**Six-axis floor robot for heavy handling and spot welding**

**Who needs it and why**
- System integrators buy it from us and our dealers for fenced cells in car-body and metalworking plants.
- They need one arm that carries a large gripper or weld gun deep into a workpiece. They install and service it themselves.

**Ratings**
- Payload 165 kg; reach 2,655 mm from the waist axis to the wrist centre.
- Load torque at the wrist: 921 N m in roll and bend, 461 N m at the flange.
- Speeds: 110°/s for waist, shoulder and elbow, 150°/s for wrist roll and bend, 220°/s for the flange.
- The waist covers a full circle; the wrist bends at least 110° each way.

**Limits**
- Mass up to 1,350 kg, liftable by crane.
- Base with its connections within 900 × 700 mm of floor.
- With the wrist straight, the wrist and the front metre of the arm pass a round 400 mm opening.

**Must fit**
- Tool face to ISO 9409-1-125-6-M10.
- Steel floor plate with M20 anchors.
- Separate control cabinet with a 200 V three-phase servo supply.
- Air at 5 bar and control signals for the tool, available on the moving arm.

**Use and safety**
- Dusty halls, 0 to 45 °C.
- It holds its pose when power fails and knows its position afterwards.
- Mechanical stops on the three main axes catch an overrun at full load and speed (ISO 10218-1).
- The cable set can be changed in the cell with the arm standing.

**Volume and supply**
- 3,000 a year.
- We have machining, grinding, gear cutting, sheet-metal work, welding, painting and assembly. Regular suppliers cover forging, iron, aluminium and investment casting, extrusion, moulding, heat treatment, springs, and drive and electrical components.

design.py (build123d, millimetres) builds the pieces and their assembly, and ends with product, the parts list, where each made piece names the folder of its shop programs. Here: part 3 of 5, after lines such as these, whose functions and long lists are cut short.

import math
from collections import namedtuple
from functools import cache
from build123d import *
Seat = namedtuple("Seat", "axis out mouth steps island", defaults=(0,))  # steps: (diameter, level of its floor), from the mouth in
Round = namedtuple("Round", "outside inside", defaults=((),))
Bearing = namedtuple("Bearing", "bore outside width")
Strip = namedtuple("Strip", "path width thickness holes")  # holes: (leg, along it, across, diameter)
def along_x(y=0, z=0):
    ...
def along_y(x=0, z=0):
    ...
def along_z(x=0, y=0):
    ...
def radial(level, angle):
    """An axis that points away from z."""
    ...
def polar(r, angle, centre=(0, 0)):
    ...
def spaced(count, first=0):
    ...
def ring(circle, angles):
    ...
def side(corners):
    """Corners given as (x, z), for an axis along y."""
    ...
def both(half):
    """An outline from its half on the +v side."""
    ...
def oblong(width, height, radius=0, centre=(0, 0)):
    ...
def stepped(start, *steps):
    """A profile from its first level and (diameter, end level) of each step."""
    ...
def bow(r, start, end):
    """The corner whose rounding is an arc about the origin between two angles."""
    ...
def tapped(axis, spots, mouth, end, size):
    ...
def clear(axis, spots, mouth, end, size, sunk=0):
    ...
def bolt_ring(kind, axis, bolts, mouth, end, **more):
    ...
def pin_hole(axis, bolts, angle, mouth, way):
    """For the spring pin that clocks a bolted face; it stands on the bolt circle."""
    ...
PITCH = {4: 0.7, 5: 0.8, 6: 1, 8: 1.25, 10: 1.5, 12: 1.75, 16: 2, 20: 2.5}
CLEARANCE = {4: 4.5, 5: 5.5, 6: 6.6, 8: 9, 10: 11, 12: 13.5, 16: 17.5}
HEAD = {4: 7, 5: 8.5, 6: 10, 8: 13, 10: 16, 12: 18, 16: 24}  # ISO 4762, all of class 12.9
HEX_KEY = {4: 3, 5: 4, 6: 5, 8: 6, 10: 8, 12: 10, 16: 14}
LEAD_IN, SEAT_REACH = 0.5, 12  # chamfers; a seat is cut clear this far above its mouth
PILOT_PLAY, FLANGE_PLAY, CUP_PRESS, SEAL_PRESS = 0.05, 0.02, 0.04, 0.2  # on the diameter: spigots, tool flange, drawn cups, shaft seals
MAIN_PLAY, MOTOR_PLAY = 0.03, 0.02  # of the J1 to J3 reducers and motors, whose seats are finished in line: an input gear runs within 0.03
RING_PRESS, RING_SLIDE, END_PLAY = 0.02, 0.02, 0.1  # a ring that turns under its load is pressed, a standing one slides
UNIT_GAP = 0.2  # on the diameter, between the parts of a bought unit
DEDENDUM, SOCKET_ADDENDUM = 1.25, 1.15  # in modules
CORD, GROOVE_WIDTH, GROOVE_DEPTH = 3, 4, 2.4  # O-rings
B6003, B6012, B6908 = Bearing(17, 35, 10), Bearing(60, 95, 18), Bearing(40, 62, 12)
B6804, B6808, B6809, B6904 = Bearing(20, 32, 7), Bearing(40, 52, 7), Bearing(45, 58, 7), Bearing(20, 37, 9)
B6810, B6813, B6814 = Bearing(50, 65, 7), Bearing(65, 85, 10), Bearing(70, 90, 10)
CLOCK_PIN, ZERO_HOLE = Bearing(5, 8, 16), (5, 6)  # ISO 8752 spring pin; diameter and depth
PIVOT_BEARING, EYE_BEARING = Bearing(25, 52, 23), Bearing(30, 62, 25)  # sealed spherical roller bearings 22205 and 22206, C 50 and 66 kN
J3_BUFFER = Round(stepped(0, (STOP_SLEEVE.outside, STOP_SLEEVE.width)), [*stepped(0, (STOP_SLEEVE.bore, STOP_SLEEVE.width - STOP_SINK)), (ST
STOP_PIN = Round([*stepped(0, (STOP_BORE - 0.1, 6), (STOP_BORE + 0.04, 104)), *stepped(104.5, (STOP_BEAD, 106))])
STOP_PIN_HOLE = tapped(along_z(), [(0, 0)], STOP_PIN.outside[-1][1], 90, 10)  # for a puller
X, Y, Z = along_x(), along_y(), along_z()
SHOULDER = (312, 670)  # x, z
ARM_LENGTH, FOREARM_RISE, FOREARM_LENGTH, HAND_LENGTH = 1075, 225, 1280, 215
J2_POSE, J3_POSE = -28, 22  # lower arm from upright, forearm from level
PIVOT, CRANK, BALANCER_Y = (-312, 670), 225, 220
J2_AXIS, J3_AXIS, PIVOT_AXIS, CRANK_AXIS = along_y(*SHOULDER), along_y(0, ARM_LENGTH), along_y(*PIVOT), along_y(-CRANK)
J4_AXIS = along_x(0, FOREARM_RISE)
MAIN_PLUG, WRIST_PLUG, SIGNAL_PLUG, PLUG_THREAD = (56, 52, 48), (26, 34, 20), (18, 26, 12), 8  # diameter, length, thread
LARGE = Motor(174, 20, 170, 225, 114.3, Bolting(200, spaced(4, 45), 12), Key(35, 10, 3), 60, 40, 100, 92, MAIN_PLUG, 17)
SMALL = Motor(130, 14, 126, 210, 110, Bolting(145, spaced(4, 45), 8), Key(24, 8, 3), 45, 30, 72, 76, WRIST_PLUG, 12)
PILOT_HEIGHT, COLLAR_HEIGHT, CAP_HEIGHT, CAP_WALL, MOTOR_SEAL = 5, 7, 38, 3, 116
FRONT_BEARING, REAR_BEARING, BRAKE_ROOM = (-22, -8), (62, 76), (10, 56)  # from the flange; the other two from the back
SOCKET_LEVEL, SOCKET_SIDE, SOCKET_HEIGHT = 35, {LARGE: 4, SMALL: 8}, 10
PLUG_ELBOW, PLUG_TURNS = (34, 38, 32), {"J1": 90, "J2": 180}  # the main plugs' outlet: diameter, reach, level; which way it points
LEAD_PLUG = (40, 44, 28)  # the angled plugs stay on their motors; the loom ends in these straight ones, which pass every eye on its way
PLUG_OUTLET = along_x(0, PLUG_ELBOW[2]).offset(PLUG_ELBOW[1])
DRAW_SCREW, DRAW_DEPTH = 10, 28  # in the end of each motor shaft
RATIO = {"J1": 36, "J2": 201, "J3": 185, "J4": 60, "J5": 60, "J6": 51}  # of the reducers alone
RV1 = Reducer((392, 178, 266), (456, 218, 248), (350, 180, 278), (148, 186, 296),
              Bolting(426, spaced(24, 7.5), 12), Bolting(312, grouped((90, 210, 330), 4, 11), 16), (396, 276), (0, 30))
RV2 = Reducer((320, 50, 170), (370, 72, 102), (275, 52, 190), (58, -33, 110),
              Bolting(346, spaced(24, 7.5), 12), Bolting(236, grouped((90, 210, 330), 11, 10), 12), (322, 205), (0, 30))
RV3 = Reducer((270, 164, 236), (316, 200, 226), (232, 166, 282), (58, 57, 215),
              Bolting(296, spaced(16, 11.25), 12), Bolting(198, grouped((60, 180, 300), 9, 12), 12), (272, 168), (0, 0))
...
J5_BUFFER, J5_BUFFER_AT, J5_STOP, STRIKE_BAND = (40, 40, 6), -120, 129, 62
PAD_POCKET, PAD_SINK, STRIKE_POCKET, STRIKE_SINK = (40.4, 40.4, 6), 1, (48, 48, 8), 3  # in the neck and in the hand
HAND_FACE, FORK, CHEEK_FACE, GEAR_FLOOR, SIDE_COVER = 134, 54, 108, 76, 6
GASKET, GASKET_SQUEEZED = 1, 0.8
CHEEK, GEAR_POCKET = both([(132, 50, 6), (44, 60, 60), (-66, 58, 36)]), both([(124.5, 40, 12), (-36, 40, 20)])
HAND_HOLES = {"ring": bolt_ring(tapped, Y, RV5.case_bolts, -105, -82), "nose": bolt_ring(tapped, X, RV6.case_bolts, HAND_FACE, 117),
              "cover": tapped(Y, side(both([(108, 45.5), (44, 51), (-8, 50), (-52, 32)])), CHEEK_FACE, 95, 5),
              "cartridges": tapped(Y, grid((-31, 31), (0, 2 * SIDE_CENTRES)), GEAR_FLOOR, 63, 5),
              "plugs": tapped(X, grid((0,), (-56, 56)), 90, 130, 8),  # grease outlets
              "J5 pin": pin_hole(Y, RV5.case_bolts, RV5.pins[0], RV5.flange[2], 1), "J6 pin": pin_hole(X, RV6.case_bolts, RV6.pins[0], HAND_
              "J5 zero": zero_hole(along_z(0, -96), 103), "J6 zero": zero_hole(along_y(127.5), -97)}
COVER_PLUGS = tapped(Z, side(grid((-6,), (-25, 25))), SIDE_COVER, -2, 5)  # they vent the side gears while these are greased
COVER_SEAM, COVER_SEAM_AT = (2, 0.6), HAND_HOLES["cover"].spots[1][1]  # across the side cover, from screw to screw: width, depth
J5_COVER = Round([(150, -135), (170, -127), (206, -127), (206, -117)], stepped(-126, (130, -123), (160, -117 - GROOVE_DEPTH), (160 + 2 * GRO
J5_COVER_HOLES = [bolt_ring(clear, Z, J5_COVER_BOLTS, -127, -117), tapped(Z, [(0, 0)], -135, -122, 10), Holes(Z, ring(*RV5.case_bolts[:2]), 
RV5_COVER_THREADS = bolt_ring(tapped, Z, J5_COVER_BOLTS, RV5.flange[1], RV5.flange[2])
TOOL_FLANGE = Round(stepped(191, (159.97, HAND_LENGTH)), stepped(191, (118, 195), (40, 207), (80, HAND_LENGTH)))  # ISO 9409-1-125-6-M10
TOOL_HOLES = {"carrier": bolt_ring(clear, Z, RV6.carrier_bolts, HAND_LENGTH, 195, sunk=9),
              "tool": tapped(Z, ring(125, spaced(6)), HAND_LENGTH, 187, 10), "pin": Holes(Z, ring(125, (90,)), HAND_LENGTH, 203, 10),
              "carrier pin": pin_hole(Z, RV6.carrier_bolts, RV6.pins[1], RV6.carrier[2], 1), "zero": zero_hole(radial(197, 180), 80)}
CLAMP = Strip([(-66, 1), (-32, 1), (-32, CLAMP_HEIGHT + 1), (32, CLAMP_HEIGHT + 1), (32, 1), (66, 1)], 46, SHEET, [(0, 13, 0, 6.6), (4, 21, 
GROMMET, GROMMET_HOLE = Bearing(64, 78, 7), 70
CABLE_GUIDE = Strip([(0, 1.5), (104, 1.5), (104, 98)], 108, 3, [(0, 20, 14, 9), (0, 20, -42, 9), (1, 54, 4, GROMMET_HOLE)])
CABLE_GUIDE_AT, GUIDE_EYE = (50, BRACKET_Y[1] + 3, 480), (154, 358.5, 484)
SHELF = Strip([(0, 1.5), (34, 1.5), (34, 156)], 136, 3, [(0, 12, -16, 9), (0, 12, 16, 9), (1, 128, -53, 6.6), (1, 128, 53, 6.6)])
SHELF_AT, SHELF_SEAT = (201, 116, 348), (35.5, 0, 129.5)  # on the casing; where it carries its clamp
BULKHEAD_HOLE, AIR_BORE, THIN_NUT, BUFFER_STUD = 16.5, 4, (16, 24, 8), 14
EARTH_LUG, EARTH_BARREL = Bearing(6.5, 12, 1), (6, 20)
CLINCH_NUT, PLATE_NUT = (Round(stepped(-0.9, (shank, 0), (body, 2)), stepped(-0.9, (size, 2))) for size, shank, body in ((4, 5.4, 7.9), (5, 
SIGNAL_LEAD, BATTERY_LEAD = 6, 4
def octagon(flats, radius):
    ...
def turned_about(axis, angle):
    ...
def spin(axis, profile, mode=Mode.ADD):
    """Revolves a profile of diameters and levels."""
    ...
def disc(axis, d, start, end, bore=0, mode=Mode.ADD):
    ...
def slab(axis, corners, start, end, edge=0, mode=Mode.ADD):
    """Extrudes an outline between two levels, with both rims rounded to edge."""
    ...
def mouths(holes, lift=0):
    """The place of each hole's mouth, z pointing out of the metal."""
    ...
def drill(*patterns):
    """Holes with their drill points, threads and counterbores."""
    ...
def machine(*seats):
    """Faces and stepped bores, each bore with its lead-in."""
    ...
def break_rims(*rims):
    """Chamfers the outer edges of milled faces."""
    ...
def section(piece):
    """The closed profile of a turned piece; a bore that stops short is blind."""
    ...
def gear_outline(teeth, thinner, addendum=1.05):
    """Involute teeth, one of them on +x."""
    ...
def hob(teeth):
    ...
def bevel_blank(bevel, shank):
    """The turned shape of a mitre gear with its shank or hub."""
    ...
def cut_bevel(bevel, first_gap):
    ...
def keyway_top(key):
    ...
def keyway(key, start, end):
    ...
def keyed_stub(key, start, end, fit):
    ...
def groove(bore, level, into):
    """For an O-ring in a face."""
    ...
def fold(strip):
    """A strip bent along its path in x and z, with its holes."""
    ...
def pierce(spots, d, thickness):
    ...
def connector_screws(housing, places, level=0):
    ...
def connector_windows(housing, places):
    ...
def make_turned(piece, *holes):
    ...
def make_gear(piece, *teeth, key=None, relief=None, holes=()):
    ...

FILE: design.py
def drive_tube(joint):
    d, start, end = DRIVE_TUBES[joint]
    return Round(stepped(start, (d, end)), stepped(start, (SPLINES[joint].count - 2, end)))


def spline_reliefs(joint):
    """The groove behind each socket, where the cutter runs out: (diameter, from, to)."""
    _, start, end = DRIVE_TUBES[joint]
    return [(SPLINES[joint].count + 3, level, level + SPLINE_RELIEF) for level in (start + SPLINE_DEPTH, end - SPLINE_DEPTH - SPLINE_RELIEF)]


def make_drive_shaft(joint):
    _, start, end = DRIVE_TUBES[joint]
    with BuildPart() as p:
        spin(Z, section(drive_tube(joint)))
        for level in (start, end - SPLINE_DEPTH):
            extrude(Z.offset(level) * gear_outline(SPLINES[joint], -SOCKET_PLAY[joint], SOCKET_ADDENDUM), SPLINE_DEPTH, dir=(0, 0, 1), mode=Mode.SUBTRACT)
        for relief in spline_reliefs(joint):
            disc(Z, *relief, mode=Mode.SUBTRACT)
        drill(KEEPER_HOLES[joint])
    return p.part


def make_j5_bevel_pinion():
    with BuildPart() as p:
        spin(Z, section(bevel_blank(BIG_BEVEL, J5_BEVEL_SHAFT)))
        cut_bevel(BIG_BEVEL, 180 / BIG_BEVEL.count)
        hob(BEVEL_SPLINES["J5"])
    return p.part


def make_j6_bevel_pinion():
    with BuildPart() as p:
        spin(Z, section(bevel_blank(SMALL_BEVEL, J6_BEVEL_SHAFT)))
        cut_bevel(SMALL_BEVEL, 180 / SMALL_BEVEL.count)
        hob(BEVEL_SPLINES["J6"])
    return p.part


def make_j5_bevel_gear():
    with BuildPart() as p:
        spin(Z, section(bevel_blank(BIG_BEVEL, J5_BEVEL_GEAR)))
        cut_bevel(BIG_BEVEL, 0)
        keyway(J5_KEY, 0, J5_BEVEL_GEAR.outside[-1][1])
    return p.part


def make_j6_bevel_gear():
    with BuildPart() as p:
        spin(Z, section(bevel_blank(SMALL_BEVEL, J6_BEVEL_GEAR)))
        cut_bevel(SMALL_BEVEL, 180 / SMALL_BEVEL.count)
        keyway(J6_KEY, 0, J6_BEVEL_GEAR.outside[-1][1])
    return p.part


def key_outline():
    return oblong(CROSS_KEY.width, CROSS_KEY_LENGTH, CROSS_KEY.width / 2, (0, CROSS_KEY_AT))


def make_bevel_cross_shaft():
    with BuildPart() as p:
        spin(Z, section(bevel_blank(SMALL_BEVEL, CROSS_SHAFT)))
        cut_bevel(SMALL_BEVEL, 0)
        for angle in CROSS_KEY_ANGLES:
            slab(radial(0, angle), key_outline(), CROSS_KEY_FLOOR, CROSS_KEY.shaft, mode=Mode.SUBTRACT)
    return p.part


def make_side_gear():
    with BuildPart() as p:
        spin(Z, section(SIDE_GEAR))
        hob(SIDE_TEETH)
        slab(Z, oblong(2 * keyway_top(CROSS_KEY), CROSS_KEY.width), SIDE_GEAR.outside[0][1], SIDE_TEETH.end, mode=Mode.SUBTRACT)
    return p.part


def make_idler_gear():
    return make_gear(IDLER, SIDE_TEETH)


def make_idler_pin():
    with BuildPart() as p:
        spin(Z, section(IDLER_PIN))
        disc(Z, IDLER_CIRCLIP.outside, IDLER_GROOVE, IDLER_GROOVE + IDLER_CIRCLIP.width + END_PLAY, IDLER_CIRCLIP.bore, Mode.SUBTRACT)
    return p.part


def make_neck_cartridge():
    return make_turned(NECK_CARTRIDGE, NECK_HOLES)


def make_cross_cartridge():
    with BuildPart() as p:
        spin(Z, section(CROSS_CARTRIDGE))
        slab(Z, oblong(2 * CROSS_FLATS, CROSS_FLATS), 0, CHEEK_FACE, mode=Mode.INTERSECT)
        drill(CROSS_HOLES)
    return p.part


def make_j5_cover():
    return make_turned(J5_COVER, *J5_COVER_HOLES)


def make_tool_flange():
    return make_turned(TOOL_FLANGE, *TOOL_HOLES.values())


def make_balancer_rod():
    return make_turned(ROD)


def make_balancer_piston():
    return make_turned(PISTON)


def make_rod_guide():
    with BuildPart() as p:
        spin(Z, section(ROD_GUIDE))
        disc(Z, *GUIDE_CHAMBER, mode=Mode.SUBTRACT)
        drill(ROD_GUIDE_HOLES)
    return p.part


def make_pivot_pin():
    return make_turned(PIVOT_PIN, PIVOT_PIN_HOLES)


def make_crank_pin():
    return make_turned(CRANK_PIN, CRANK_PIN_HOLES)


def make_crank_sleeve():
    return make_turned(CRANK_SLEEVE)


def make_stop_pin():
    return make_turned(STOP_PIN, STOP_PIN_HOLE)


def make_j2_crush_tube():
    return make_turned(CRUSH_TUBE)


def make_j3_stop_buffer():
    return make_turned(J3_BUFFER)


def spring_length(spring, reach=PIN_REACH):
    return CAN_FRONT + SPRING_SINK - reach - spring.seat


def free_length(spring):
    return spring_length(spring, math.dist(SHOULDER, PIVOT) - CRANK) + SPRING_PRELOAD


def make_spring(spring):
    with BuildPart() as p:
        disc(Z, spring.outer, 0, spring_length(spring), spring.outer - 2 * spring.wire)
    return p.part


# ================================================================ plate and sheet
def make_balancer_plate():
    with BuildPart() as p:
        slab(Z, CAN_FLANGE, 0, CAN_PLATE)
        machine(PLATE_SEAT)
        for outside, bore in SPRING_GROOVES:
            disc(Z, outside, 0, SPRING_SINK, bore, Mode.SUBTRACT)
        drill(*PLATE_HOLES.values())
        break_rims(PLATE_RIM)
    return p.part


def eye_outline(end):
    """The rod end's eye, and its neck as far as this level: (z, x)."""
    r, half, blend = ROD_END[1] / 2, EYE_NECK[0] / 2, EYE_NECK[1]
    meet = 180 - math.degrees(math.asin((half + blend) / (r + blend)))
    throat = (r - half * math.sin(math.radians(meet))) / math.cos(math.radians(meet))
    return both([bow(r, 0, meet / 2), bow(r, meet / 2, meet), (throat, half, blend), (end, half)])


def make_rod_end():
    width, half, (d, end) = ROD_END[2], EYE_BEARING.width / 2, EYE_SHANK.outside[0]
    with BuildPart() as p:
        slab(Y, eye_outline(ROD.outside[-1][1]), -width / 2, width / 2)
        spin(Z, [(0, end), (d - 2 * LEAD_IN, end), (d, end + LEAD_IN), *EYE_SHANK.outside[1:], (0, ROD.outside[-1][1])])
        machine(EYE_BORE)
        disc(Y, EYE_CIRCLIP.outside, half, half + EYE_GROOVE, mode=Mode.SUBTRACT)
    return p.part


def make_balancer_lid():
    with BuildPart() as p:
        disc(Z, CAN_LID[0], 0, CAN_LID[1])
        pierce(CAN_HOLES["lid"].spots, CLEARANCE[8], CAN_LID[1])
    return p.part


def slider_outline():
    (inner, outer), (tip, half) = SLIDER_RADII, SLIDER_NOSE
    root = math.degrees(math.asin((half + 2 * SLIDER_FILLET) / outer))
    wing = [polar(inner, SLIDER_ANGLE), polar(outer, SLIDER_ANGLE), bow(outer, root, SLIDER_ANGLE), polar(outer, root), (outer, half, SLIDER_FILLET), (tip, half, 14)]
    return [*both(wing), bow(inner, -SLIDER_ANGLE, SLIDER_ANGLE)]


def slot_half(travel):
    """The angle from a slot's middle to the centre of its end."""
    return travel - math.degrees(SLIDER_PLAY / 2 / SLIDER_TRACK)

def slider_slot(middle, travel=SLIDER_TRAVEL):
    r, half = SLIDER_SLOT / 2, slot_half(travel)
    end = lambda s, out: (*polar(r, middle + s * (half + 90), polar(SLIDER_TRACK + out * r, middle + s * half)), r)
    return [corner for s in (1, -1) for corner in (bow(SLIDER_TRACK + s * r, middle - half, middle + half), end(s, s), end(s, -s))]


def make_stop_slider():
    with BuildPart() as p:
        slab(Z, slider_outline(), 0, SLIDER_THICKNESS)
        chamfer(p.faces().filter_by(Z).edges(), LEAD_IN)
        for angle in SLIDER_SCREW_ANGLES:
            slab(Z, slider_slot(angle), 0, SLIDER_THICKNESS, mode=Mode.SUBTRACT)
        slab(Z, slider_slot(0, CRUSH_GROOVE), 0, SLIDER_THICKNESS - CRUSH_WEB, mode=Mode.SUBTRACT)
        drill(SLIDER_HOLDS)
    return p.part


def make_arm_cover():
    with BuildPart() as p:
        slab(Z, oblong(*reversed(COVER_SIZE), 8), 0, SHEET)
        pierce(COVER_SCREWS, CLEARANCE[6], SHEET)
    return p.part


def make_wrist_side_cover():
    with BuildPart() as p:
        slab(Z, side(CHEEK), 0, SIDE_COVER)
        pierce(HAND_HOLES["cover"].spots, CLEARANCE[5], SIDE_COVER)
        drill(COVER_PLUGS)
        slab(Z, oblong(HAND_FACE, COVER_SEAM[0], 0, (0, COVER_SEAM_AT)), SIDE_COVER - COVER_SEAM[1], SIDE_COVER, mode=Mode.SUBTRACT)
    return p.part


def make_side_cover_gasket():
    with BuildPart() as p:
        slab(Z, side(CHEEK), 0, GASKET)
        slab(Z, side(GEAR_POCKET), 0, GASKET, mode=Mode.SUBTRACT)
        pierce(HAND_HOLES["cover"].spots, CLEARANCE[5], GASKET)
    return p.part


def make_panel_gasket():
    with BuildPart() as p:
        slab(Z, oblong(*PANEL_SIZE, 8), 0, GASKET)
        slab(Z, oblong(*PANEL_WINDOW, 12), 0, GASKET, mode=Mode.SUBTRACT)
        pierce(PANEL_SCREWS, CLEARANCE[6], GASKET)
    return p.part


def make_shim(sizes, holes):
    with BuildPart() as p:
        slab(Z, oblong(*sizes[:3]), 0, SHIM)
        pierce([(0, 0)], sizes[3], SHIM)
        pierce(holes.spots, holes.d, SHIM)
    return p.part


def make_tool_panel():
    with BuildPart() as p:
        slab(Z, oblong(*PANEL_SIZE, 8), 0, PANEL_SHEET)
        pierce(PANEL_SCREWS, CLEARANCE[6], PANEL_SHEET)
        pierce(PANEL_SOCKETS, BULKHEAD_HOLE, PANEL_SHEET)
        for window in connector_windows(SIZE_10B, PANEL_CONNECTORS):
            slab(Z, window, 0, PANEL_SHEET, mode=Mode.SUBTRACT)
        drill(connector_screws(SIZE_10B, PANEL_CONNECTORS, PANEL_SHEET))
    return p.part


def make_cable_clamp():
    with BuildPart() as p:
        fold(CLAMP)
    return p.part


def make_cable_guide():
    with BuildPart() as p:
        fold(CABLE_GUIDE)
    return p.part


def make_elbow_bracket():
    with BuildPart() as p:
        fold(SHELF)
    return p.part


def channel(span, depth):
    mid = SHEET / 2
    return [(mid - span / 2, depth), (mid - span / 2, mid), (span / 2 - mid, mid), (span / 2 - mid, depth)]


def box_strips():
    """Two channels that are welded into a box: back and sides, and front, roof and floor."""
    (width, height), mid = BOX_SIZE, SHEET / 2
    screws = [(leg, at, s * BOX_SCREW_PITCH / 2, CLEARANCE[6]) for leg, at in ((0, BOX_DEPTH - BOX_SCREW_DEPTH), (2, BOX_SCREW_DEPTH - mid)) for s in (1, -1)]
    return (Strip(channel(width, BOX_DEPTH), height, SHEET, screws),
            Strip(channel(height, BOX_FRONT - SHEET), width - 2 * SHEET, SHEET, [(2, BOX_FRONT - AIR_INLET[1] - mid, AIR_INLET[0], BULKHEAD_HOLE)]))


def entry_outline(wider=0):
    high, wide, corner, middle = ENTRY_WINDOW
    return oblong(high + 2 * wider, wide + 2 * wider, corner + wider, middle)


def make_connector_box():
    """Its sides reach past the front, and are screwed to the base."""
    with BuildPart() as p:
        fold(box_strips()[0])
        chamfer(p.edges().filter_by(Axis.Y).group_by(Axis.Z)[-1], LEAD_IN)
        break_rims(*BOX_RIMS)
        slab(Z, oblong(*BOX_OPENING), 0, SHEET, mode=Mode.SUBTRACT)
        pierce(BOX_PLATE_SCREWS, PLATE_NUT.outside[0][0], SHEET)
    return p.part


def make_connector_plate():
    with BuildPart() as p:
        slab(Z, oblong(*BOX_PLATE), 0, BOX_PLATE_SHEET)
        for window in connector_windows(SIZE_24B, BOX_CONNECTORS):
            slab(Z, window, 0, BOX_PLATE_SHEET, mode=Mode.SUBTRACT)
        pierce(connector_screws(SIZE_24B, BOX_CONNECTORS).spots, CLINCH_NUT.outside[0][0], BOX_PLATE_SHEET)
        pierce(BOX_PLATE_SCREWS, CLEARANCE[5], BOX_PLATE_SHEET)
        break_rims(*BOX_PLATE_RIMS)
    return p.part


def make_plate_gasket():
    with BuildPart() as p:
        slab(Z, oblong(*BOX_PLATE), 0, GASKET)
        slab(Z, oblong(*BOX_OPENING), 0, GASKET, mode=Mode.SUBTRACT)
        pierce(BOX_PLATE_SCREWS, CLEARANCE[5], GASKET)
    return p.part


def make_box_front():
    strip = box_strips()[1]
    with BuildPart() as p:
        fold(strip)
        slab(X, oblong(strip.width, 2 * (BOX_FRONT - SHEET), SHEET), -BOX_SIZE[1], BOX_SIZE[1], mode=Mode.INTERSECT)
        for window in (entry_outline(), oblong(*EARTH_WINDOW)):
            slab(Z, window, 0, SHEET, mode=Mode.SUBTRACT)
    return p.part


def make_box_gasket():
    with BuildPart() as p:
        slab(Z, oblong(*BOX_GASKET), 0, BOX_GASKET[2])
        for window in (entry_outline(2 * ENTRY_LIP), oblong(*EARTH_WINDOW)):
            slab(Z, window, 0, BOX_GASKET[2], mode=Mode.SUBTRACT)
    return p.part


# ================================================================ bought units
def main_bearing(rv):
    """The band by which a reducer's case holds its carrier: (bore, from, to)."""
    middle = (rv.case[1] + rv.case[2]) / 2
    return rv.carrier[0] - 6, middle - 12, middle + 12


def input_collar(rv):
    """(diameter, from, to)"""
    return rv.input[0] + 8, rv.carrier[1] + 20, rv.carrier[1] + 34


def pilot(d):
    """A reducer's spigot for a seat of this diameter."""
    return d - (MAIN_PLAY if d > 200 else PILOT_PLAY)


def clock_holes(rv):
    """The pin holes of case and carrier."""
    face = (rv.flange[2], -1) if rv == RV5 else (rv.flange[1], 1)
    return pin_hole(Z, rv.case_bolts, rv.pins[0], *face), pin_hole(Z, rv.carrier_bolts, rv.pins[1], rv.carrier[2], -1)


def make_reducer_case(rv):
    (d, start, end), (flange, low, high), band = rv.case, rv.flange, main_bearing(rv)
    bore = rv.carrier[0] + UNIT_GAP
    with BuildPart() as p:
        spin(Z, section(Round(stepped(start, (pilot(d), low), (flange, high), (pilot(d), end)),
                              stepped(start, (bore, band[1]), (band[0] + UNIT_GAP, band[2]), (bore, end)))))
        drill(bolt_ring(clear, Z, rv.case_bolts, high, low), clock_holes(rv)[0])
        if rv == RV4:
            drill(*RV4_PORTS, *[port._replace(end=band[0] / 2 - 1, d=5, thread=0) for port in RV4_PORTS])
        if rv == RV5:
            drill(RV5_COVER_THREADS)
        groove(rv.seal[0], *((high, -1) if rv == RV5 else (low, 1)))
        if rv == RV6:
            slab(Z, oblong(2 * flange, RV6_FLATS), start, end, mode=Mode.INTERSECT)
    return p.part


def make_reducer_carrier(rv):
    (d, start, end), band, collar, gap = rv.carrier, main_bearing(rv), input_collar(rv), UNIT_GAP / 2
    spigot = d - FLANGE_PLAY if rv == RV6 else pilot(d)
    with BuildPart() as p:
        spin(Z, section(Round(stepped(start, (pilot(d), band[1] - gap), (band[0], band[2] + gap), (spigot, end)))))
        if rv in (RV2, RV3):  # the motor shaft carries their input gears
            disc(Z, rv.input[0] + 2, start, end, mode=Mode.SUBTRACT)
        else:
            disc(Z, rv.input[0] + UNIT_GAP, min(start, rv.input[1]), rv.input[2] + 5, mode=Mode.SUBTRACT)
            disc(Z, collar[0] + UNIT_GAP, collar[1] - gap, collar[2] + gap, mode=Mode.SUBTRACT)
        if rv == RV6:
            machine(Seat(Z, 1, end, [(RV6_CAP.outside, rv.input[2])]))
        drill(clock_holes(rv)[1])
        if rv == RV5:
            spin(Z, section(J5_SPIGOT))
            drill(J5_CARRIER_HOLES)
        else:
            drill(bolt_ring(tapped, Z, rv.carrier_bolts, end, end - 2 * rv.carrier_bolts.size - 1))
        if rv.seal[1]:
            groove(rv.seal[1], end, -1)
    return p.part


def make_reducer_input(rv):
    d, start, end = rv.input
    with BuildPart() as p:
        disc(Z, *rv.input)
        if rv not in (RV2, RV3):
            disc(Z, *input_collar(rv))
        if rv == RV1:
            disc(Z, J1_GEAR.inside[0][0] - PILOT_PLAY, end, J1_SLEEVE[1])
            disc(Z, J1_SLEEVE[0], start, J1_SLEEVE[1], mode=Mode.SUBTRACT)
            drill(tapped(Z, J1_GEAR_HOLES.spots, end, end - 12, 6))
        elif rv in (RV2, RV3):  # keyed on the motor shaft, and drawn against its collar
            disc(Z, LARGE.key.shaft, start, start + LARGE.shaft_length, mode=Mode.SUBTRACT)
            keyway(LARGE.key, start, start + LARGE.shaft_length)
            drill(clear(Z, [(0, 0)], end, start, DRAW_SCREW, sunk=end - start - INPUT_BOLT))
        elif rv == RV4:
            disc(Z, J4_SLEEVE_SPLINE.count + 2, J4_SLEEVE_SPLINE.start, start)
            hob(J4_SLEEVE_SPLINE)
            disc(Z, J4_SLEEVE_BORE, J4_SLEEVE_SPLINE.start, end, mode=Mode.SUBTRACT)
        elif rv == RV5:
            keyed_stub(J5_KEY, end, end + 19, 0.02)
        else:
            keyed_stub(J6_KEY, start - 17, start, 0.02)
    return p.part


def power_socket(motor):
    return along_x(-SOCKET_SIDE[motor], SOCKET_LEVEL - motor.length).offset(motor.body / 2 + SOCKET_HEIGHT)


def signal_socket(motor):
    return along_x(0, -motor.length - CAP_HEIGHT / 2).offset(motor.cap / 2 + SOCKET_HEIGHT)


def socket(axis, plug):
    disc(axis, plug[0], -SOCKET_HEIGHT - 1, 0)
    disc(axis, plug[2], -PLUG_THREAD - 1, 0, mode=Mode.SUBTRACT)


def motor_levels(motor):
    """Rear bearing and brake room, from the flange."""
    return [z - motor.length for z in REAR_BEARING], [z - motor.length for z in BRAKE_ROOM]


def make_motor_stator(motor):
    rear, brake = motor_levels(motor)
    seat, neck = 1.6 * motor.journal, motor.journal + 8
    with BuildPart() as p:
        slab(Z, oblong(motor.flange, motor.flange, motor.flange / 8), -motor.plate, 0)
        slab(Z, octagon(motor.body, 6), -motor.length, -motor.plate + 4, edge=3)
        spin(Z, section(Round(stepped(-1, (motor.pilot - (MOTOR_PLAY if motor == LARGE else PILOT_PLAY), PILOT_HEIGHT)))))
        socket(power_socket(motor), motor.plug)
        rooms = stepped(-motor.length, (16, brake[0]), (motor.rotor + 24, brake[1]), (neck, rear[0]), (seat, rear[1]), (neck, rear[1] + 3),
                        (motor.rotor + 2, FRONT_BEARING[0] - 3), (neck, FRONT_BEARING[0]), (seat, FRONT_BEARING[1]), (motor.journal + 1, PILOT_HEIGHT))
        spin(Z, [(0, -motor.length), *rooms, (0, PILOT_HEIGHT)], Mode.SUBTRACT)
        groove(MOTOR_SEAL, 0, -1)
        drill(bolt_ring(clear, Z, motor.bolts, -motor.plate, 0))
    return p.part


def make_motor_rotor(motor):
    rear, brake = motor_levels(motor)
    tail, shoulder = -motor.length - 12, motor.journal + 6
    with BuildPart() as p:
        shaft = stepped(tail, (motor.cap / 2, tail + 2), (14, brake[1] - 9), (motor.rotor + 10, brake[1] - 3), (motor.journal, rear[1]), (shoulder, rear[1] + 5),
                        (motor.rotor, FRONT_BEARING[0] - 5), (shoulder, FRONT_BEARING[0]), (motor.journal, COLLAR_HEIGHT))
        spin(Z, [(0, tail), *shaft, (0, COLLAR_HEIGHT)])  # code disc, brake disc, journals and magnet drum
        keyed_stub(motor.key, COLLAR_HEIGHT, motor.shaft_length, -0.02)
        drill(tapped(Z, [(0, 0)], motor.shaft_length, motor.shaft_length - DRAW_DEPTH, DRAW_SCREW))
    return p.part


def make_motor_bearing(motor):
    return make_ring(Bearing(motor.journal + 0.06, 1.6 * motor.journal - 0.06, FRONT_BEARING[1] - FRONT_BEARING[0] - 0.1))


def make_motor_brake(motor):
    _, brake = motor_levels(motor)
    return make_turned(Round(stepped(brake[0], (motor.rotor + 24, brake[1] - 9.3)), stepped(brake[0], (motor.journal, brake[1] - 9.3))))


def make_motor_encoder(motor):
    """The red cap, with the reading board across its inside."""
    back = -motor.length - CAP_HEIGHT
    with BuildPart() as p:
        slab(Z, octagon(motor.cap, 10), back, -motor.length)
        fillet(p.edges().group_by(Axis.Z)[0], 5)
        for start, end in ((back + CAP_WALL, back + 22), (back + 23.6, -motor.length)):
            disc(Z, motor.cap - 2 * CAP_WALL, start, end, mode=Mode.SUBTRACT)
        disc(Z, 16, back + 20, back + 25, mode=Mode.SUBTRACT)
        socket(signal_socket(motor), SIGNAL_PLUG)
    return p.part


def make_plug(plug):
    d, length, thread = plug
    with BuildPart() as p:
        spin(Z, section(Round(stepped(-PLUG_THREAD, (thread, 0), (d, 13), (d - 6, length)))))
        if plug == MAIN_PLUG:
            disc(along_x(0, PLUG_ELBOW[2]), PLUG_ELBOW[0], 0, PLUG_ELBOW[1])
            disc(PLUG_OUTLET, LEAD_PLUG[2], -PLUG_THREAD - 1, 0, mode=Mode.SUBTRACT)
    return p.part


def ring_profile(ring_size):
    return Round(stepped(0, (ring_size.outside, ring_size.width)), stepped(0, (ring_size.bore, ring_size.width)))


def make_ring(ring_size):
    return make_turned(ring_profile(ring_size))


def raceway(bearing):
    return bearing.bore + 0.32 * (bearing.outside - bearing.bore)


def ball_row(bearing, play=0):
    """The band by which the balls hold one ring in the other: (diameter, from, to, bore)"""
    return raceway(bearing) + 1, 0.3 * bearing.width - play / 2, 0.7 * bearing.width + play / 2, (bearing.bore + raceway(bearing)) / 2 - play


def make_inner_ring(bearing):
    with BuildPart() as p:
        disc(Z, raceway(bearing), 0, bearing.width, bearing.bore)
        chamfer(p.edges().filter_by(GeomType.CIRCLE).sort_by(SortBy.RADIUS)[:2], 0.3)
        disc(Z, *ball_row(bearing, UNIT_GAP), Mode.SUBTRACT)
    return p.part


def make_outer_ring(bearing):
    with BuildPart() as p:
        disc(Z, bearing.outside, 0, bearing.width, raceway(bearing) + UNIT_GAP)
        chamfer(p.edges().filter_by(GeomType.CIRCLE).sort_by(SortBy.RADIUS)[-2:], 0.3)
        disc(Z, *ball_row(bearing))
    return p.part


def make_o_ring(bore):
    with BuildPart() as p:
        Torus((bore + CORD) / 2, CORD / 2)
    return p.part


def make_oil_seal(seal):
    """Its open side, at level 0, faces the grease."""
    shares = [(1, 0), (1, 1), (0.16, 1), (0, 0.35), (0, 0.15), (0.16, 0.15), (0.32, 0.75), (0.8, 0.75), (0.8, 0)]
    with BuildPart() as p:
        spin(Z, [(seal.bore + u * (seal.outside + SEAL_PRESS - seal.bore), v * seal.width) for u, v in shares])
    return p.part


def make_sealing_cap(cap):
    """A drawn cup; its floor, at level 0, faces the grease."""
    return make_turned(Round(stepped(0, (cap.outside + CAP_PRESS, cap.width)), stepped((cap.outside - cap.bore) / 2, (cap.bore, cap.width))))


def hexagon(flats):
    return ring(flats / math.cos(math.pi / 6), spaced(6))


@cache
def make_screw(size, length):
    with BuildPart() as p:
        spin(Z, [(0, -length), (size - 1.2, -length), (size, 0.6 - length), (size, 0), (HEAD[size], 0), (HEAD[size], 0.9 * size), (HEAD[size] - 0.2 * size, size), (0, size)])
        slab(Z, hexagon(HEX_KEY[size]), 0.45 * size, size, mode=Mode.SUBTRACT)
    return p.part


def make_nut(size, flats, height):
    with BuildPart() as p:
        slab(Z, hexagon(flats), 0, height)
        disc(Z, size, 0, height, mode=Mode.SUBTRACT)
    return p.part


def make_lock_nut():
    with BuildPart() as p:
        disc(Z, LOCK_NUT.outside, 1, LOCK_NUT.width, LOCK_NUT.bore)
        disc(Z, LOCK_NUT.bore + 6, 0, 1, LOCK_NUT.bore)
        for angle in spaced(4):
            slab(turned_about(Z, angle), oblong(5, 6, 0, (LOCK_NUT.outside / 2, 0)), 0, LOCK_NUT.width, mode=Mode.SUBTRACT)
    return p.part


def make_fitting(thread, length, flats, height, tip=(), bore=0):
    """A drain bolt, nipple or bulkhead fitting: thread, hexagon and what stands on it."""
    with BuildPart() as p:
        disc(Z, thread, -length, 0)
        slab(Z, hexagon(flats), 0, height)
        if tip:
            spin(Z, section(Round(stepped(height - 1, *tip))))
        if bore:
            disc(Z, bore, -length, tip[-1][1], mode=Mode.SUBTRACT)
    return p.part


def make_set_screw(size, length):
    with BuildPart() as p:
        disc(Z, size, -length, 0)
        slab(Z, hexagon(size / 2), -size / 2, 0, mode=Mode.SUBTRACT)
    return p.part


def make_shoulder_screw():
    top = SHOULDER_SCREW[-1][1]
    with BuildPart() as p:
        spin(Z, section(Round(SHOULDER_SCREW)))
        slab(Z, hexagon(10), top - 7, top, mode=Mode.SUBTRACT)
    return p.part


def make_grommet():
    lip = (GROMMET.width - CABLE_GUIDE.thickness) / 2
    return make_turned(Round(stepped(0, (GROMMET.outside, lip), (GROMMET_HOLE, GROMMET.width - lip), (GROMMET.outside, GROMMET.width)), stepped(0, (GROMMET.bore, GROMMET.width))))


def make_entry_block():
    """Split rubber with a lip on each side of the sheet, and a hole for each lead."""
    leads = [*zip(POWER_PINS, [LARGE.lead] * 3 + [SMALL.lead] * 3), *[(pin, SIGNAL_LEAD) for pin in (*SIGNAL_PINS, HOSE_WAY)], (BATTERY_PIN, BATTERY_LEAD)]
    with BuildPart() as p:
        slab(Z, entry_outline(), -SHEET, ENTRY_DEPTH)
        for level in (-SHEET, SHEET):
            slab(Z, entry_outline(ENTRY_LIP), level, level + SHEET)
        for (across, up), d in leads:
            disc(along_z(up, across), d, -SHEET, ENTRY_DEPTH, mode=Mode.SUBTRACT)
    return p.part


def make_outlet_seal():
    with BuildPart() as p:
        spin(Z, section(Round(stepped(0, (INLET_SEAL.outside, INLET_SEAL.width)))))
        for k, joint in list(enumerate(MOTORS))[2:5]:
            for lane, d in ((POWER_LANES[k], MOTOR_SIZE[joint].lead), (SIGNAL_LANES[k], SIGNAL_LEAD)):
                spot = Plane(OUTLET).to_local_coords(Vector(in_lane(OUT_OF_THE_CASING, lane)[-1][1]))
                pierce([(spot.X, spot.Y)], d, INLET_SEAL.width)
    return p.part


def make_circlip(clip):
    with BuildPart() as p:
        disc(Z, clip.outside, 0, clip.width, clip.bore)
        slab(Z, both([(clip.outside, clip.bore / 18), (0, clip.bore / 18)]), 0, clip.width, mode=Mode.SUBTRACT)
    return p.part


def make_clamp_bush(*holes):
    """A block with a lip on each side of the strap, which presses it shut. holes: (x, z, diameter)"""
    _, width, length = CLAMP_BUSH
    with BuildPart() as p:
        slab(Y, side(oblong(width, CLAMP_HEIGHT + 0.6, 4, (0, CLAMP_HEIGHT / 2 + 0.3))), -length / 2, length / 2)
        for start in (-length / 2, CLAMP.width / 2 + 0.2):
            slab(Y, side(oblong(width + 4, CLAMP_HEIGHT + 3, 4, (0, CLAMP_HEIGHT / 2 + 1.5))), start, start + (length - CLAMP.width) / 2 - 0.2)
        for x, z, d in holes:
            disc(along_y(x, z), d, -length, length, mode=Mode.SUBTRACT)
    return p.part


def make_lead_bush(clamp, route, which):
    """A block with a tight hole for each lead in these lanes, where their route ends in the clamp."""
    power = [(lane, MOTOR_SIZE[joint].lead) for lane, joint in zip(POWER_LANES, MOTORS)]
    signal = [(lane, SIGNAL_LEAD) for lane in SIGNAL_LANES]
    leads = [(Plane(clamp).to_local_coords(Vector(in_lane(route, lane)[-1][1])), d) for lane, d in power[which] + signal[which]]
    return make_clamp_bush(*[(spot.X, spot.Z, d - 0.4) for spot, d in leads])


def make_earth_lug():
    d, length = EARTH_BARREL
    with BuildPart() as p:
        slab(Z, oblong(length - 2, d - 2, 0, (length / 2 - 1, 0)), 0, EARTH_LUG.width)
        disc(Z, EARTH_LUG.outside, 0, EARTH_LUG.width)
        disc(along_x(0, d / 2 + 0.2), d, length / 2, length)
        pierce([(0, 0)], EARTH_LUG.bore, EARTH_LUG.width)
    return p.part


def make_buffer():
    d, height, thread = J2_BUFFER
    with BuildPart() as p:
        spin(Z, [(0, -BUFFER_STUD), (thread, -BUFFER_STUD), (thread, 0), (d, 0), (d, height, 4), (0, height)])
    return p.part


def make_stop_pad():
    with BuildPart() as p:
        slab(Z, oblong(*J5_BUFFER), 0, J5_BUFFER[2])
    return p.part


def make_key():
    with BuildPart() as p:
        slab(X, key_outline(), CROSS_KEY_FLOOR, CROSS_KEY_FLOOR + CROSS_KEY.width)
    return p.part


def make_connector(housing):
    width, length, height = CONNECTOR_WIDTH, housing.screws - 10, CONNECTOR_HEIGHT
    with BuildPart() as p:
        slab(Z, oblong(width, housing.length, 4), 0, 4)
        slab(Z, oblong(width - 2, length, 6), 1, height, edge=2)
        slab(Z, oblong(width + 3, 14, 2), height - 20, height - 6)  # locking lever
        slab(Z, oblong(CONNECTOR_WINDOW - 2, housing.window - 2, 4), -10, 1)
        slab(Z, oblong(width - 10, length - 10, 3), height - 8, height, mode=Mode.SUBTRACT)
        pierce(connector_screws(housing, [0]).spots, CLEARANCE[4], 4)
    return p.part


def make_battery_holder():
    with BuildPart() as p:
        slab(Z, oblong(BATTERY_CASE, BATTERY_CASE, 12), -BATTERY_DEPTH, 0)
        slab(Z, oblong(BATTERY_LID[1], BATTERY_LID[0], 14), 0, 3)
        for spot in CELL_SPOTS:
            disc(along_z(*spot), CELL[0] + 1.4, 3 - CELL[1], 3, mode=Mode.SUBTRACT)
        pierce(BASE_HOLES["battery"].spots, CLEARANCE[5], 3)
    return p.part


def make_battery_lid():
    with BuildPart() as p:
        slab(Z, oblong(BATTERY_LID[1], BATTERY_LID[0], 14), 3, BATTERY_LID[2])
        fillet(p.edges().group_by(Axis.Z)[-1], 3)
        pierce(BASE_HOLES["battery"].spots, CLEARANCE[5], BATTERY_LID[2])
    return p.part


def make_cell():
    return make_turned(Round(stepped(0, (CELL[0], CELL[1] - 1.5), (9, CELL[1]))))


BASE = Rot(0, 0, 180)
ARM = BASE * Pos(SHOULDER[0], 0, SHOULDER[1]) * Rot(0, J2_POSE, 0)
ELBOW = ARM * Pos(0, 0, ARM_LENGTH) * Rot(0, -J2_POSE - J3_POSE, 0)
WRIST = ELBOW * Pos(FOREARM_LENGTH, 0, FOREARM_RISE)
BALANCER = BASE * Pos(PIVOT[0], BALANCER_Y, PIVOT[1]) * Rot(0, math.degrees(math.atan2(CRANK_PIN_AT[0] - PIVOT[0], CRANK_PIN_AT[1] - PIVOT[1])), 0)
ROD_EYE = BALANCER * Pos(0, 0, PIN_REACH)


def at(link, axis, level=0, way=1, turn=0):
    """A place on an axis of a link, facing along it or against it."""
    return link * axis.location * Pos(0, 0, level) * Rot(0, 0, turn) * Rot(0 if way > 0 else 180, 0, 0)


def over(link, holes, lift=0):
    return [link * place for place in mouths(holes, lift)]


def point(place, *p):
    return [round(v, 4) for v in (place * Pos(*p)).position]


def heading(place, *v):
    return [round(c, 8) for c in ((place * Pos(*v)).position - place.position).normalized()]


def meshed(bearing, wheel, pinion):
    """How far a pinion is turned that stands at this angle beside a wheel."""
    return bearing + 180 - 180 / pinion + bearing * wheel / pinion


MOTORS = {"J1": at(BASE, J1_MOTOR_AXIS, J1_MOTOR_FACE, -1, SOCKET_ANGLES["J1"]), "J2": at(BASE, J2_AXIS, J2_MOTOR_FACE, 1, SOCKET_ANGLES["J2"]),
          "J3": at(ELBOW, Y, J3_MOTOR_FACE, 1, SOCKET_ANGLES["J3"]),
          **{j: at(ELBOW, along_x(*MOTOR_SPOTS[j]), WRIST_MOTOR_FACE, 1, SOCKET_ANGLES[j]) for j in MOTOR_SPOTS}}
ROTORS = {**MOTORS, "J1": at(BASE, J1_MOTOR_AXIS, J1_MOTOR_FACE, -1, meshed(-90, J1_GEAR_TEETH.count, J1_PINION_TEETH.count)),
          **{j: at(ELBOW, along_x(*MOTOR_SPOTS[j]), WRIST_MOTOR_FACE, 1, meshed(a, CENTRE_TEETH, PINION_TEETH)) for j, a in MOTOR_ANGLES.items()}}
MAIN_AXES, WRIST_AXES = ("J1", "J2", "J3"), ("J4", "J5", "J6")
MOTOR_SIZE = {j: LARGE if j in MAIN_AXES else SMALL for j in MOTORS}
MOTOR_BODY = {j: "turret" if j in ("J1", "J2") else "elbow" for j in MOTORS}
SHAFTS, NECK_AXIS = at(ELBOW, J4_AXIS), at(WRIST, X, 0, -1)
CROSS = [at(WRIST, axis) for axis in CROSS_AXES]
CROSS_GEARS = [at(WRIST, axis, turn=90) for axis in CROSS_AXES]
PIVOT_PINS = [at(BASE, PIVOT_AXIS, level, way) for level, way in zip(PIVOT_FACES, (1, -1))]

CRANK_PLACE = at(ARM, CRANK_AXIS, ARM_HOLES["crank"].mouth)
BOX, BATTERY = at(BASE, along_x(0, BOX_MIDDLE), BOX_BACK), at(BASE, BATTERY_AXIS, BASE_SIDE)
AIR = at(BASE, along_z(BOX_BACK + AIR_INLET[1], AIR_INLET[0]), BOX_MIDDLE + BOX_SIZE[1] / 2)
PANEL = at(ELBOW, along_x(*PANEL_MIDDLE), PANEL_FACE + GASKET_SQUEEZED)
BOX_FACE, OUTLET = at(BOX, Z, BOX_FRONT, -1, 90), at(ELBOW, along_y(*HARNESS_OUTLET[:2]), JUNCTION_Y[0])
BOX_LID = at(BOX, Z, -GASKET_SQUEEZED - BOX_PLATE_SHEET)
# One bracket serves three clamps: on the elbow, in the base and over the cable tube.
SHELVES = [Plane(SHELF_AT, x_dir=(0, 0, -1), z_dir=(0, 1, 0)).location, Plane(BRACKET_SEAT, x_dir=(0, 0, -1), z_dir=(1, 0, 0)).offset(-SHELF.thickness).location, MAST_FOOT.offset(DECK[1]).location]
ON_SHELF = Plane(SHELF_SEAT, x_dir=(0, 1, 0), z_dir=(1, 0, 0)).location
MAST_CLAMP = BASE * SHELVES[2] * ON_SHELF

# ================================================================ harness: (body, link, point, direction)
IN_CLAMP = CLAMP_HEIGHT / 2
IN_ELBOW_CLAMP, IN_BASE_CLAMP, IN_MAST_CLAMP = (point(shelf * ON_SHELF, 0, 0, IN_CLAMP) for shelf in SHELVES)
UP_THE_WAIST = [*[("base", BASE, (x, *IN_BASE_CLAMP[1:]), (1, 0, 0)) for x in (-230, -90)],
                ("base", BASE, (0, 0, 160), (0, 0, 1)), ("turret", BASE, (0, 0, 380), (0, 0, 1))]
UP_THE_MAST = UP_THE_WAIST + [("turret", BASE, (*IN_MAST_CLAMP[:2], IN_MAST_CLAMP[2] + z), (0, 0, 1)) for z in (-28, 28)]
OVER_THE_DECK = [("turret", BASE, (14, 72, 448), (0.25, 1, 0)), *[("turret", BASE, (DECK_CLAMP[0], DECK_CLAMP[1] + y, DECK[1] + IN_CLAMP), (0, 1, 0)) for y in (-28, 28)]]
SHOULDER_LOOP = [("turret", BASE, (66, 312, 452), (0.7, 0.7, 0.45)), ("turret", BASE, GUIDE_EYE, (1, 0.1, 0.1)), ("turret", BASE, (282, 428, 548), (0.6, 0.45, 0.7)),
                 ("lower arm", ARM, (34, 452, 66), (0.35, -0.1, 1))]
INWARD = tuple(CLAMP_BEDS[0].x_dir)
UNDER_THE_COVER = [*[("lower arm", ARM, tuple(CLAMP_BEDS[0].from_local_coords((u, 0, IN_CLAMP))), INWARD) for u in (-24, 100)],
                   *[("lower arm", ARM, (x, 317, z), (0, 0, 1)) for x, z in ((66, 460), (60, 600))]]
ELBOW_LOOP = [*[("lower arm", ARM, (UPPER_CLAMP[0], ARM_FACE + IN_CLAMP, UPPER_CLAMP[1] + z), (0, 0, 1)) for z in (-24, 24)],
              ("lower arm", ARM, (36, 466, 1030), (0.1, 0.5, 1)), ("elbow", ELBOW, (80, 510, 108), (0.45, -0.05, 1)),
              ("elbow", ELBOW, (176, 414, 246), (0.45, -1, 0.5)), *[("elbow", ELBOW, (IN_ELBOW_CLAMP[0], IN_ELBOW_CLAMP[1] + y, IN_ELBOW_CLAMP[2]), (0, -1, 0)) for y in (22, -20)]]
INTO_THE_CASING = [("elbow", ELBOW, (*HARNESS_INLET[:2], z), (0, 0, -1)) for z in (188, INLET_SEAL_AT - 2)]
THROUGH_THE_CASING = [("elbow", ELBOW, (201, 62, 26), (0, -1, -0.35)), *[("elbow", ELBOW, (HARNESS_OUTLET[0], y, 0), (0, -1, 0)) for y in (-60, JUNCTION_Y[0])]]
SLEEVED = SHOULDER_LOOP + UNDER_THE_COVER + ELBOW_LOOP
TO_THE_ELBOW = UP_THE_WAIST + OVER_THE_DECK + SLEEVED
OUT_OF_THE_CASING = TO_THE_ELBOW + INTO_THE_CASING + THROUGH_THE_CASING
ROUTES = {"J1": UP_THE_MAST + [("turret", BASE, (-104, -12, 614), (-1, 0, 0)), ("turret", BASE, (-174, -22, 546), (0, -0.1, -1)), ("turret", BASE, (-152, -90, 480), (0.3, -1, 0))],
          "J2": UP_THE_MAST + [("turret", BASE, (44, -14, 622), (1, -0.2, 0)), ("turret", BASE, (120, -70, 562), (0.2, -0.7, -1)), ("turret", BASE, (150, -164, 514), (0.5, -1, 0))],
          "J3": OUT_OF_THE_CASING + [("elbow", ELBOW, (136, -170, 48), (-0.8, -0.3, 0.6)), ("elbow", ELBOW, (-30, -256, 120), (-1, 0, 0.2))],
          "J4": OUT_OF_THE_CASING + [("elbow", ELBOW, (118, -192, 76), (-0.8, -0.5, 0.7)), ("elbow", ELBOW, (24, -238, 158), (-1, 0, 0.35))],
          "J5": OUT_OF_THE_CASING + [("elbow", ELBOW, (140, -176, 130), (-0.4, 0, 1)), ("elbow", ELBOW, (30, -168, 296), (-1, 0.1, 0.35))],
          "J6": TO_THE_ELBOW + [("elbow", ELBOW, (110, 132, 286), (-1, -0.4, 0.35)), ("elbow", ELBOW, (20, 102, 338), (-1, -0.25, 0.25))]}
TO_THE_PLUG = {"J3": [("elbow", ELBOW, (-112, -204, 146), (-0.3, 1, 0))]}
TO_THE_ENCODER = {"J1": [("turret", BASE, (-176, -168, 640), (0, 0, 1))], "J2": [("turret", BASE, (160, -280, 610), (0.1, -0.3, 1))], "J3": [("elbow", ELBOW, (-142, -226, 50), (0, 0.3, -1))]}
POWER_LANES = ring(20, spaced(3)) + ring(34, spaced(3, 60))  # side by side in the bundle
SIGNAL_LANES = ring(43, [a for first in (-22, 22, 0) for a in spaced(3, first)])


def in_lane(route, lane):
    through, across = [], Vector(0, 1, 0)
    for body, link, p, way in route:
        way = Vector(heading(link, *way))
        across = (across - way * across.dot(way)).normalized()
        through.append([body, list(Vector(point(link, *p)) + across * lane[0] + way.cross(across) * lane[1]), list(way)])
    return through


def lead(d, finish, route, lane=(0, 0), start=None, end=None, entry=None):
    """A cable along a route, in its lane of the bundle; start and end are (body, place of its plug), entry is its hole in the box's block."""
    through = [["base", point(BOX, *entry, BOX_FRONT + z), heading(BOX, 0, 0, 1)] for z in (-ENTRY_DEPTH, SHEET) if entry] + in_lane(route, lane)
    first, last = ([[plug[0], point(plug[1], 0, 0, 0), heading(plug[1], 0, 0, way)]] if plug else [] for plug, way in ((start, 1), (end, -1)))
    return {"d": d, "finish": finish, "through": first + through + last}


def base_pin(spot):
    return "base", BOX_LID * Pos(*spot, 10)


POWER_PLUGS = [at(MOTORS[j], power_socket(MOTOR_SIZE[j]), turn=PLUG_TURNS.get(j, 0)) for j in MOTORS]
LEAD_PLUGS = [at(p, PLUG_OUTLET) for p in POWER_PLUGS[:3]]
POWER_ENDS = [*[at(p, Z, LEAD_PLUG[1]) for p in LEAD_PLUGS], *[at(p, Z, WRIST_PLUG[1]) for p in POWER_PLUGS[3:]]]
SIGNAL_PLUGS = [at(MOTORS[j], signal_socket(MOTOR_SIZE[j])) for j in MOTORS]


# ================================================================ the list of pieces
YELLOW, GREY, BLACK, DARK, RUBBER = "#f7d308 paint", "#45444d paint", "#1d1b20 paint", "blackened steel", "black rubber"
IRON, GEAR_STEEL, SHAFT_STEEL, PIN_STEEL, SHEET_STEEL = "ductile iron", "case-hardening steel 16MnCr5", "steel C45", "alloy steel 42CrMo4", "steel DC01"
MOTOR_NAMES = {LARGE: "AC servo motor 200 V 5.5 kW 30 N m 4000 rpm, with 45 N m brake, absolute encoder and lip seal",
               SMALL: "AC servo motor 200 V 2.7 kW 12 N m 4000 rpm, with 12 N m brake, absolute encoder and lip seal"}  # each shaft ends in a grease bath
REDUCERS = {RV1: ("J1", 4000, 91000), RV2: ("J2", 4900, 56000), RV3: ("J3", 3700, 37000), RV4: ("J4", 1000, 12000), RV5: ("J5", 1000, 10000), RV6: ("J6", 600, 6500)}  # N m, grams
pieces, copies, bodies = {}, {}, {}


def fit(name, shape, entry, body, *places):
    """Lists a piece and gives its copies; body is one for all, or one for each."""
    pieces[name] = entry if "bought" in entry else {"folder": name.lower().replace(" ", "_"), **entry}
    copies[name] = [f"{name}-{k + 1}" for k in range(len(places))]
    for copy, owner in zip(copies[name], [body] * len(places) if isinstance(body, str) else body):
        bodies.setdefault(owner, []).append(copy)
    return [place * shape for place in places]


def made(material, finish="steel", **more):
    return {"material": material, "finish": finish, **more}


def bought(name, finish, grams, material="steel", **more):
    return {"bought": name, "finish": finish, "material": material, "grams": grams, **more}


def thread(male, d, pitch, start, end, place=Location()):
    return {"male": male, "d": d, "pitch": pitch, "from": point(place, 0, 0, start), "to": point(place, 0, 0, end)}


def threads_of(holes):
    return [thread(False, holes.thread, PITCH[holes.thread], 0, -abs(holes.end - holes.mouth), place) for place in mouths(holes)]


def screws(name, size, length, body, *places):
    return fit(name, make_screw(size, length), {"bought": f"ISO4762 M{size}x{length}", "finish": DARK}, body, *places)


def o_rings(name, bore, body, *places):
    """Each place is the face that has the groove, looking out of it."""
    return fit(name, make_o_ring(bore), {"bought": f"ORING {bore}x{CORD}", "material": "rubber NBR"}, body, *[p * Pos(0, 0, CORD / 2 - GROOVE_DEPTH) for p in places])


def reducer(rv, part, body, place):
    joint, torque, grams = REDUCERS[rv]
    make, share = {"case": (make_reducer_case, 0.42), "carrier": (make_reducer_carrier, 0.55), "input": (make_reducer_input, 0.03)}[part]
    sealing = "lip seals on both sides, with grease ports" if rv == RV4 else "lip seal"  # the J4 reducer is a grease bath of its own
    entry = bought(f"two-stage cycloidal reducer {torque} N m, ratio {RATIO[joint]}, {rv.flange[0]} mm, with main bearings and {sealing}", DARK, round(grams * share))
    if part == "carrier" and rv != RV5:
        entry["threads"] = threads_of(bolt_ring(tapped, Z, rv.carrier_bolts, rv.carrier[2], rv.carrier[2] - 2 * rv.carrier_bolts.size - 1))
    if part == "case" and rv == RV4:
        entry["threads"] = [t for port in RV4_PORTS for t in threads_of(port)]
    if part == "case" and rv == RV5:
        entry["threads"] = threads_of(RV5_COVER_THREADS)
    if part == "input" and rv == RV1:
        entry["threads"] = threads_of(tapped(Z, J1_GEAR_HOLES.spots, rv.input[2], rv.input[2] - 12, 6))
    return fit(f"{joint} reducer {part}", make(rv), entry, body, place)


def motors(name, joints, part):
    motor = MOTOR_SIZE[joints[0]]
    make, finish, share = {"stator": (make_motor_stator, BLACK, 0.62), "rotor": (make_motor_rotor, "steel", 0.22), "bearing": (make_motor_bearing, "steel", 0.01),
                           "brake": (make_motor_brake, "zinc steel", 0.12), "encoder": (make_motor_encoder, "#d0231c plastic", 0.02)}[part]
    entry = bought(MOTOR_NAMES[motor], finish, round(share * (25000 if motor == LARGE else 15000)), "PBT-GF30" if part == "encoder" else "steel")
    owners, places = [MOTOR_BODY[j] for j in joints], [MOTORS[j] for j in joints]
    if part == "rotor":
        owners, places = [f"{j} rotor" for j in joints], [ROTORS[j] for j in joints]
        entry["threads"] = [thread(False, DRAW_SCREW, PITCH[DRAW_SCREW], motor.shaft_length, motor.shaft_length - DRAW_DEPTH)]
    elif part == "bearing":
        owners = [MOTOR_BODY[j] for j in joints for _ in range(2)]
        places = [MOTORS[j] * Pos(0, 0, z + 0.05) for j in joints for z in (FRONT_BEARING[0], REAR_BEARING[0] - motor.length)]
    elif part != "brake":
        plug, axis = (motor.plug, power_socket(motor)) if part == "stator" else (SIGNAL_PLUG, signal_socket(motor))
        entry["threads"] = [thread(False, plug[2], 1, 0, -PLUG_THREAD - 1, axis.location)]
    return fit(f"{name} {part}", make(motor), entry, owners, *places)


def rings(number, bearing, which, body, *places):
    """Those outside a bath, or where little of its grease comes, are sealed and greased for life. The wrist's fast ones have more clearance, most where both rings are pressed."""
    seals = "" if bearing in (B6003, B6809, B6814) else "-2RS"
    kind = "spherical roller" if bearing in (PIVOT_BEARING, EYE_BEARING) else "ball"
    clearance = {B6003: " C3", B6908: " C3", B6804: " C3", B6904: " C4"}.get(bearing, "")
    name = f"{kind} bearing {number}{seals}{clearance}, {bearing.bore} x {bearing.outside} x {bearing.width}"
    return fit(f"Bearing {number} {which} ring", (make_inner_ring if which == "inner" else make_outer_ring)(bearing), {"bought": name, "material": "steel", "finish": "steel"}, body, *places)


def oil_seal(name, seal, level, body, place):
    entry = bought(f"radial shaft seal {seal.bore} x {seal.outside} x {seal.width} NBR", RUBBER, round(seal.outside * seal.width / 30), "rubber NBR")
    return fit(name, make_oil_seal(seal), entry, body, at(place, Z, level))


def fitting(name, label, finish, grams, sizes, pitch, body, *places):
    return fit(name, make_fitting(*sizes), bought(label, finish, grams, threads=[thread(True, sizes[0], pitch, 0, -sizes[1])]), body, *places)


def hinge(name, on, moves, place, level=0, way=1, **more):
    return {"name": name, "type": "hinge", "on": on, "moves": moves, "at": point(place, 0, 0, level), "axis": heading(place, 0, 0, way), **more}


def spinner(name, on, place, level=0):
    return hinge(name, on, name, place, level)


def couple(follows, drive, ratio, first, second, **more):
    return {"follows": follows, "drive": drive, "ratio": ratio, "between": [first, second], **more}


def unit(joint, follows):
    return couple(follows, joint, RATIO[joint], f"{joint} reducer input-1", f"{joint} reducer carrier-1", unit=True)


def named(*names):
    return [copy for name in names for copy in copies.get(name, [name])]


def put(names, place=None, way=1, travel=60):
    """A step: these pieces or copies come in along the z of a place."""
    step = {"put": named(*([names] if isinstance(names, str) else names))}
    return {**step, "from": heading(place, 0, 0, way), "travel": travel} if place is not None else step


def thread_in(names, *moves):
    """A step by several straight moves along the base's axes, from the place outward."""
    return {**put(names), "path": [point(BASE, *move) for move in moves]}


def group(name, steps, place, way=1, travel=150):
    return [{"group": name, "steps": steps}, put("@" + name, place, way, travel)]


def bearing_copy(number, k):
    return [f"Bearing {number} {which} ring-{k}" for which in ("inner", "outer")]


def reducer_parts(joint):
    return [f"{joint} reducer {part}" for part in ("case", "carrier", "input")[:2 if joint in ("J2", "J3") else 3]]


def motor_copy(joint, part):
    return f"{'Main' if joint in MAIN_AXES else 'Wrist'} motor {part}-{list(MOTORS).index(joint) % 3 + 1}"


def motor_steps(joint, *more):
    """A motor takes its O-ring and pinion on the bench, and is then bolted on."""
    n, place = list(MOTORS).index(joint), MOTORS[joint]
    size, k = "Main" if joint in MAIN_AXES else "Wrist", n % 3
    parts = [motor_copy(joint, part) for part in ("stator", "rotor", "brake", "encoder")] + copies[f"{size} motor bearing"][2 * k:2 * k + 2]
    return [*group(f"{joint} motor", [put(parts), put(f"Motor O-ring-{n + 1}", place, 1, 80), *more], place, -1, 220),
            put(copies[f"{size} motor bolt"][4 * k:4 * k + 4], place, -1, 45)]


LIFT = lambda place, *levels: [place * Pos(0, 0, z) for z in levels]
SEATS_6804, SEAT_6904 = LIFT(SHAFTS, CENTRE_FACES["J5"][0], CENTRE_GEARS["J6"].outside[0][1]), at(NECK_AXIS, Z, J5_BEVEL_SHAFT.inside[0][1])
SEATS_22205, SEAT_22206 = [at(BALANCER, Y, s * TRUNNION_FACE, -s) for s in (1, -1)], at(ROD_EYE, Y, -EYE_BEARING.width / 2)
SEAT_6814, SEAT_6813, SEAT_6809, SEAT_6808 = LIFT(SHAFTS, *[CENTRE_GEARS[j].outside[k][1] for j in ("J4", "J5") for k in (4, 8)])
CLOCKED = {RV1: (("base", BASE), ("turret", BASE)), RV2: (("turret", at(BASE, J2_AXIS)), ("lower arm", at(ARM, Y))), RV3: (("elbow", at(ELBOW, Y)), ("lower arm", at(ARM, J3_AXIS))),
           RV4: (("elbow", at(WRIST, X)), ("wrist", at(WRIST, X))), RV5: (("hand", at(WRIST, Y)), ("wrist", at(WRIST, Y))), RV6: (("hand", at(WRIST, X)), ("flange", at(WRIST, X)))}
CLOCK_PINS = [*[(body, over(place, holes, -CLOCK_PIN.width / 2)[0]) for rv, parts in CLOCKED.items() for (body, place), holes in zip(parts, clock_holes(rv))],
              ("elbow", over(ELBOW, CASING_HOLES["forearm pin"], -CLOCK_PIN.width / 2)[0])]
SEATS_6003 = [*LIFT(CROSS[0], *CROSS_BEARINGS), *LIFT(CROSS[1], *CROSS_BEARINGS), *LIFT(at(WRIST, IDLER_AXIS), *IDLER_BEARINGS)]
CROSS_BODIES = ["first cross shaft", "second cross shaft"]
KEYS = [at(place, Z, turn=angle) for place in CROSS_GEARS for angle in CROSS_KEY_ANGLES]
CONNECTORS = [*[BOX_LID * Pos(u, 0, 0) * Rot(180, 0, 0) for u in BOX_CONNECTORS], *[PANEL * Pos(u, 0, PANEL_SHEET) for u in PANEL_CONNECTORS]]
CONNECTOR_EARS = [place * Pos(*spot) for place, housing in zip(CONNECTORS, [SIZE_24B] * 3 + [SIZE_10B] * 2) for spot in connector_screws(housing, [0]).spots]
EARTH = over(BASE, BASE_HOLES["earth"])[0]
J5_BUFFERS = [at(WRIST, along_z(J5_BUFFER_AT), s * (NECK_FLAT[1][1] - PAD_SINK), s) for s in (1, -1)]
AIR_OUTLET = at(PANEL, along_z(*PANEL_SOCKETS[3]), PANEL_SHEET)
CRUSH_TUBES = [at(BASE, axis, STOP_FLOOR) for axis in STOP_AXES]
STOP_SET_SCREWS = [at(BASE, axis, y - CRUSH_TUBE.outside[0][0] / 2 - STOP_SET_SCREW[1], -1) for axis, y in zip(STOP_SET_AXES, STOP_Y)]
STOP_PINS = [at(link, seat.axis, seat.steps[0][1], seat.out) for link, seat in ((BASE, BASE_SEATS[2]), (ARM, J3_STOP))]
NIPPLES = [*over(BASE, TURRET_HOLES["J1 nipple"]), *over(BASE, TURRET_HOLES["J2 nipple"]), *over(ELBOW, CASING_HOLES["J3 nipple"]),
           *over(ELBOW, CASING_HOLES["gear nipple"]), *over(at(WRIST, Y), J5_COVER_HOLES[1]), *over(at(WRIST, X), RV4_PORTS[0])]
DRAINS = [*over(BASE, BASE_HOLES["drain"]), *over(ARM, ARM_HOLES["hub drain"]), *over(ARM, ARM_HOLES["head drain"]),
          *over(ELBOW, CASING_HOLES["gear drain"]), *over(WRIST, WRIST_HOLES["drain"]), *over(at(WRIST, X), RV4_PORTS[1])]
CLAMPS = [*[at(ARM, bed, turn=90) for bed in CLAMP_BEDS], ELBOW * SHELVES[0] * ON_SHELF, BASE * SHELVES[1] * ON_SHELF, at(BASE, along_z(*DECK_CLAMP), DECK[1]), MAST_CLAMP]
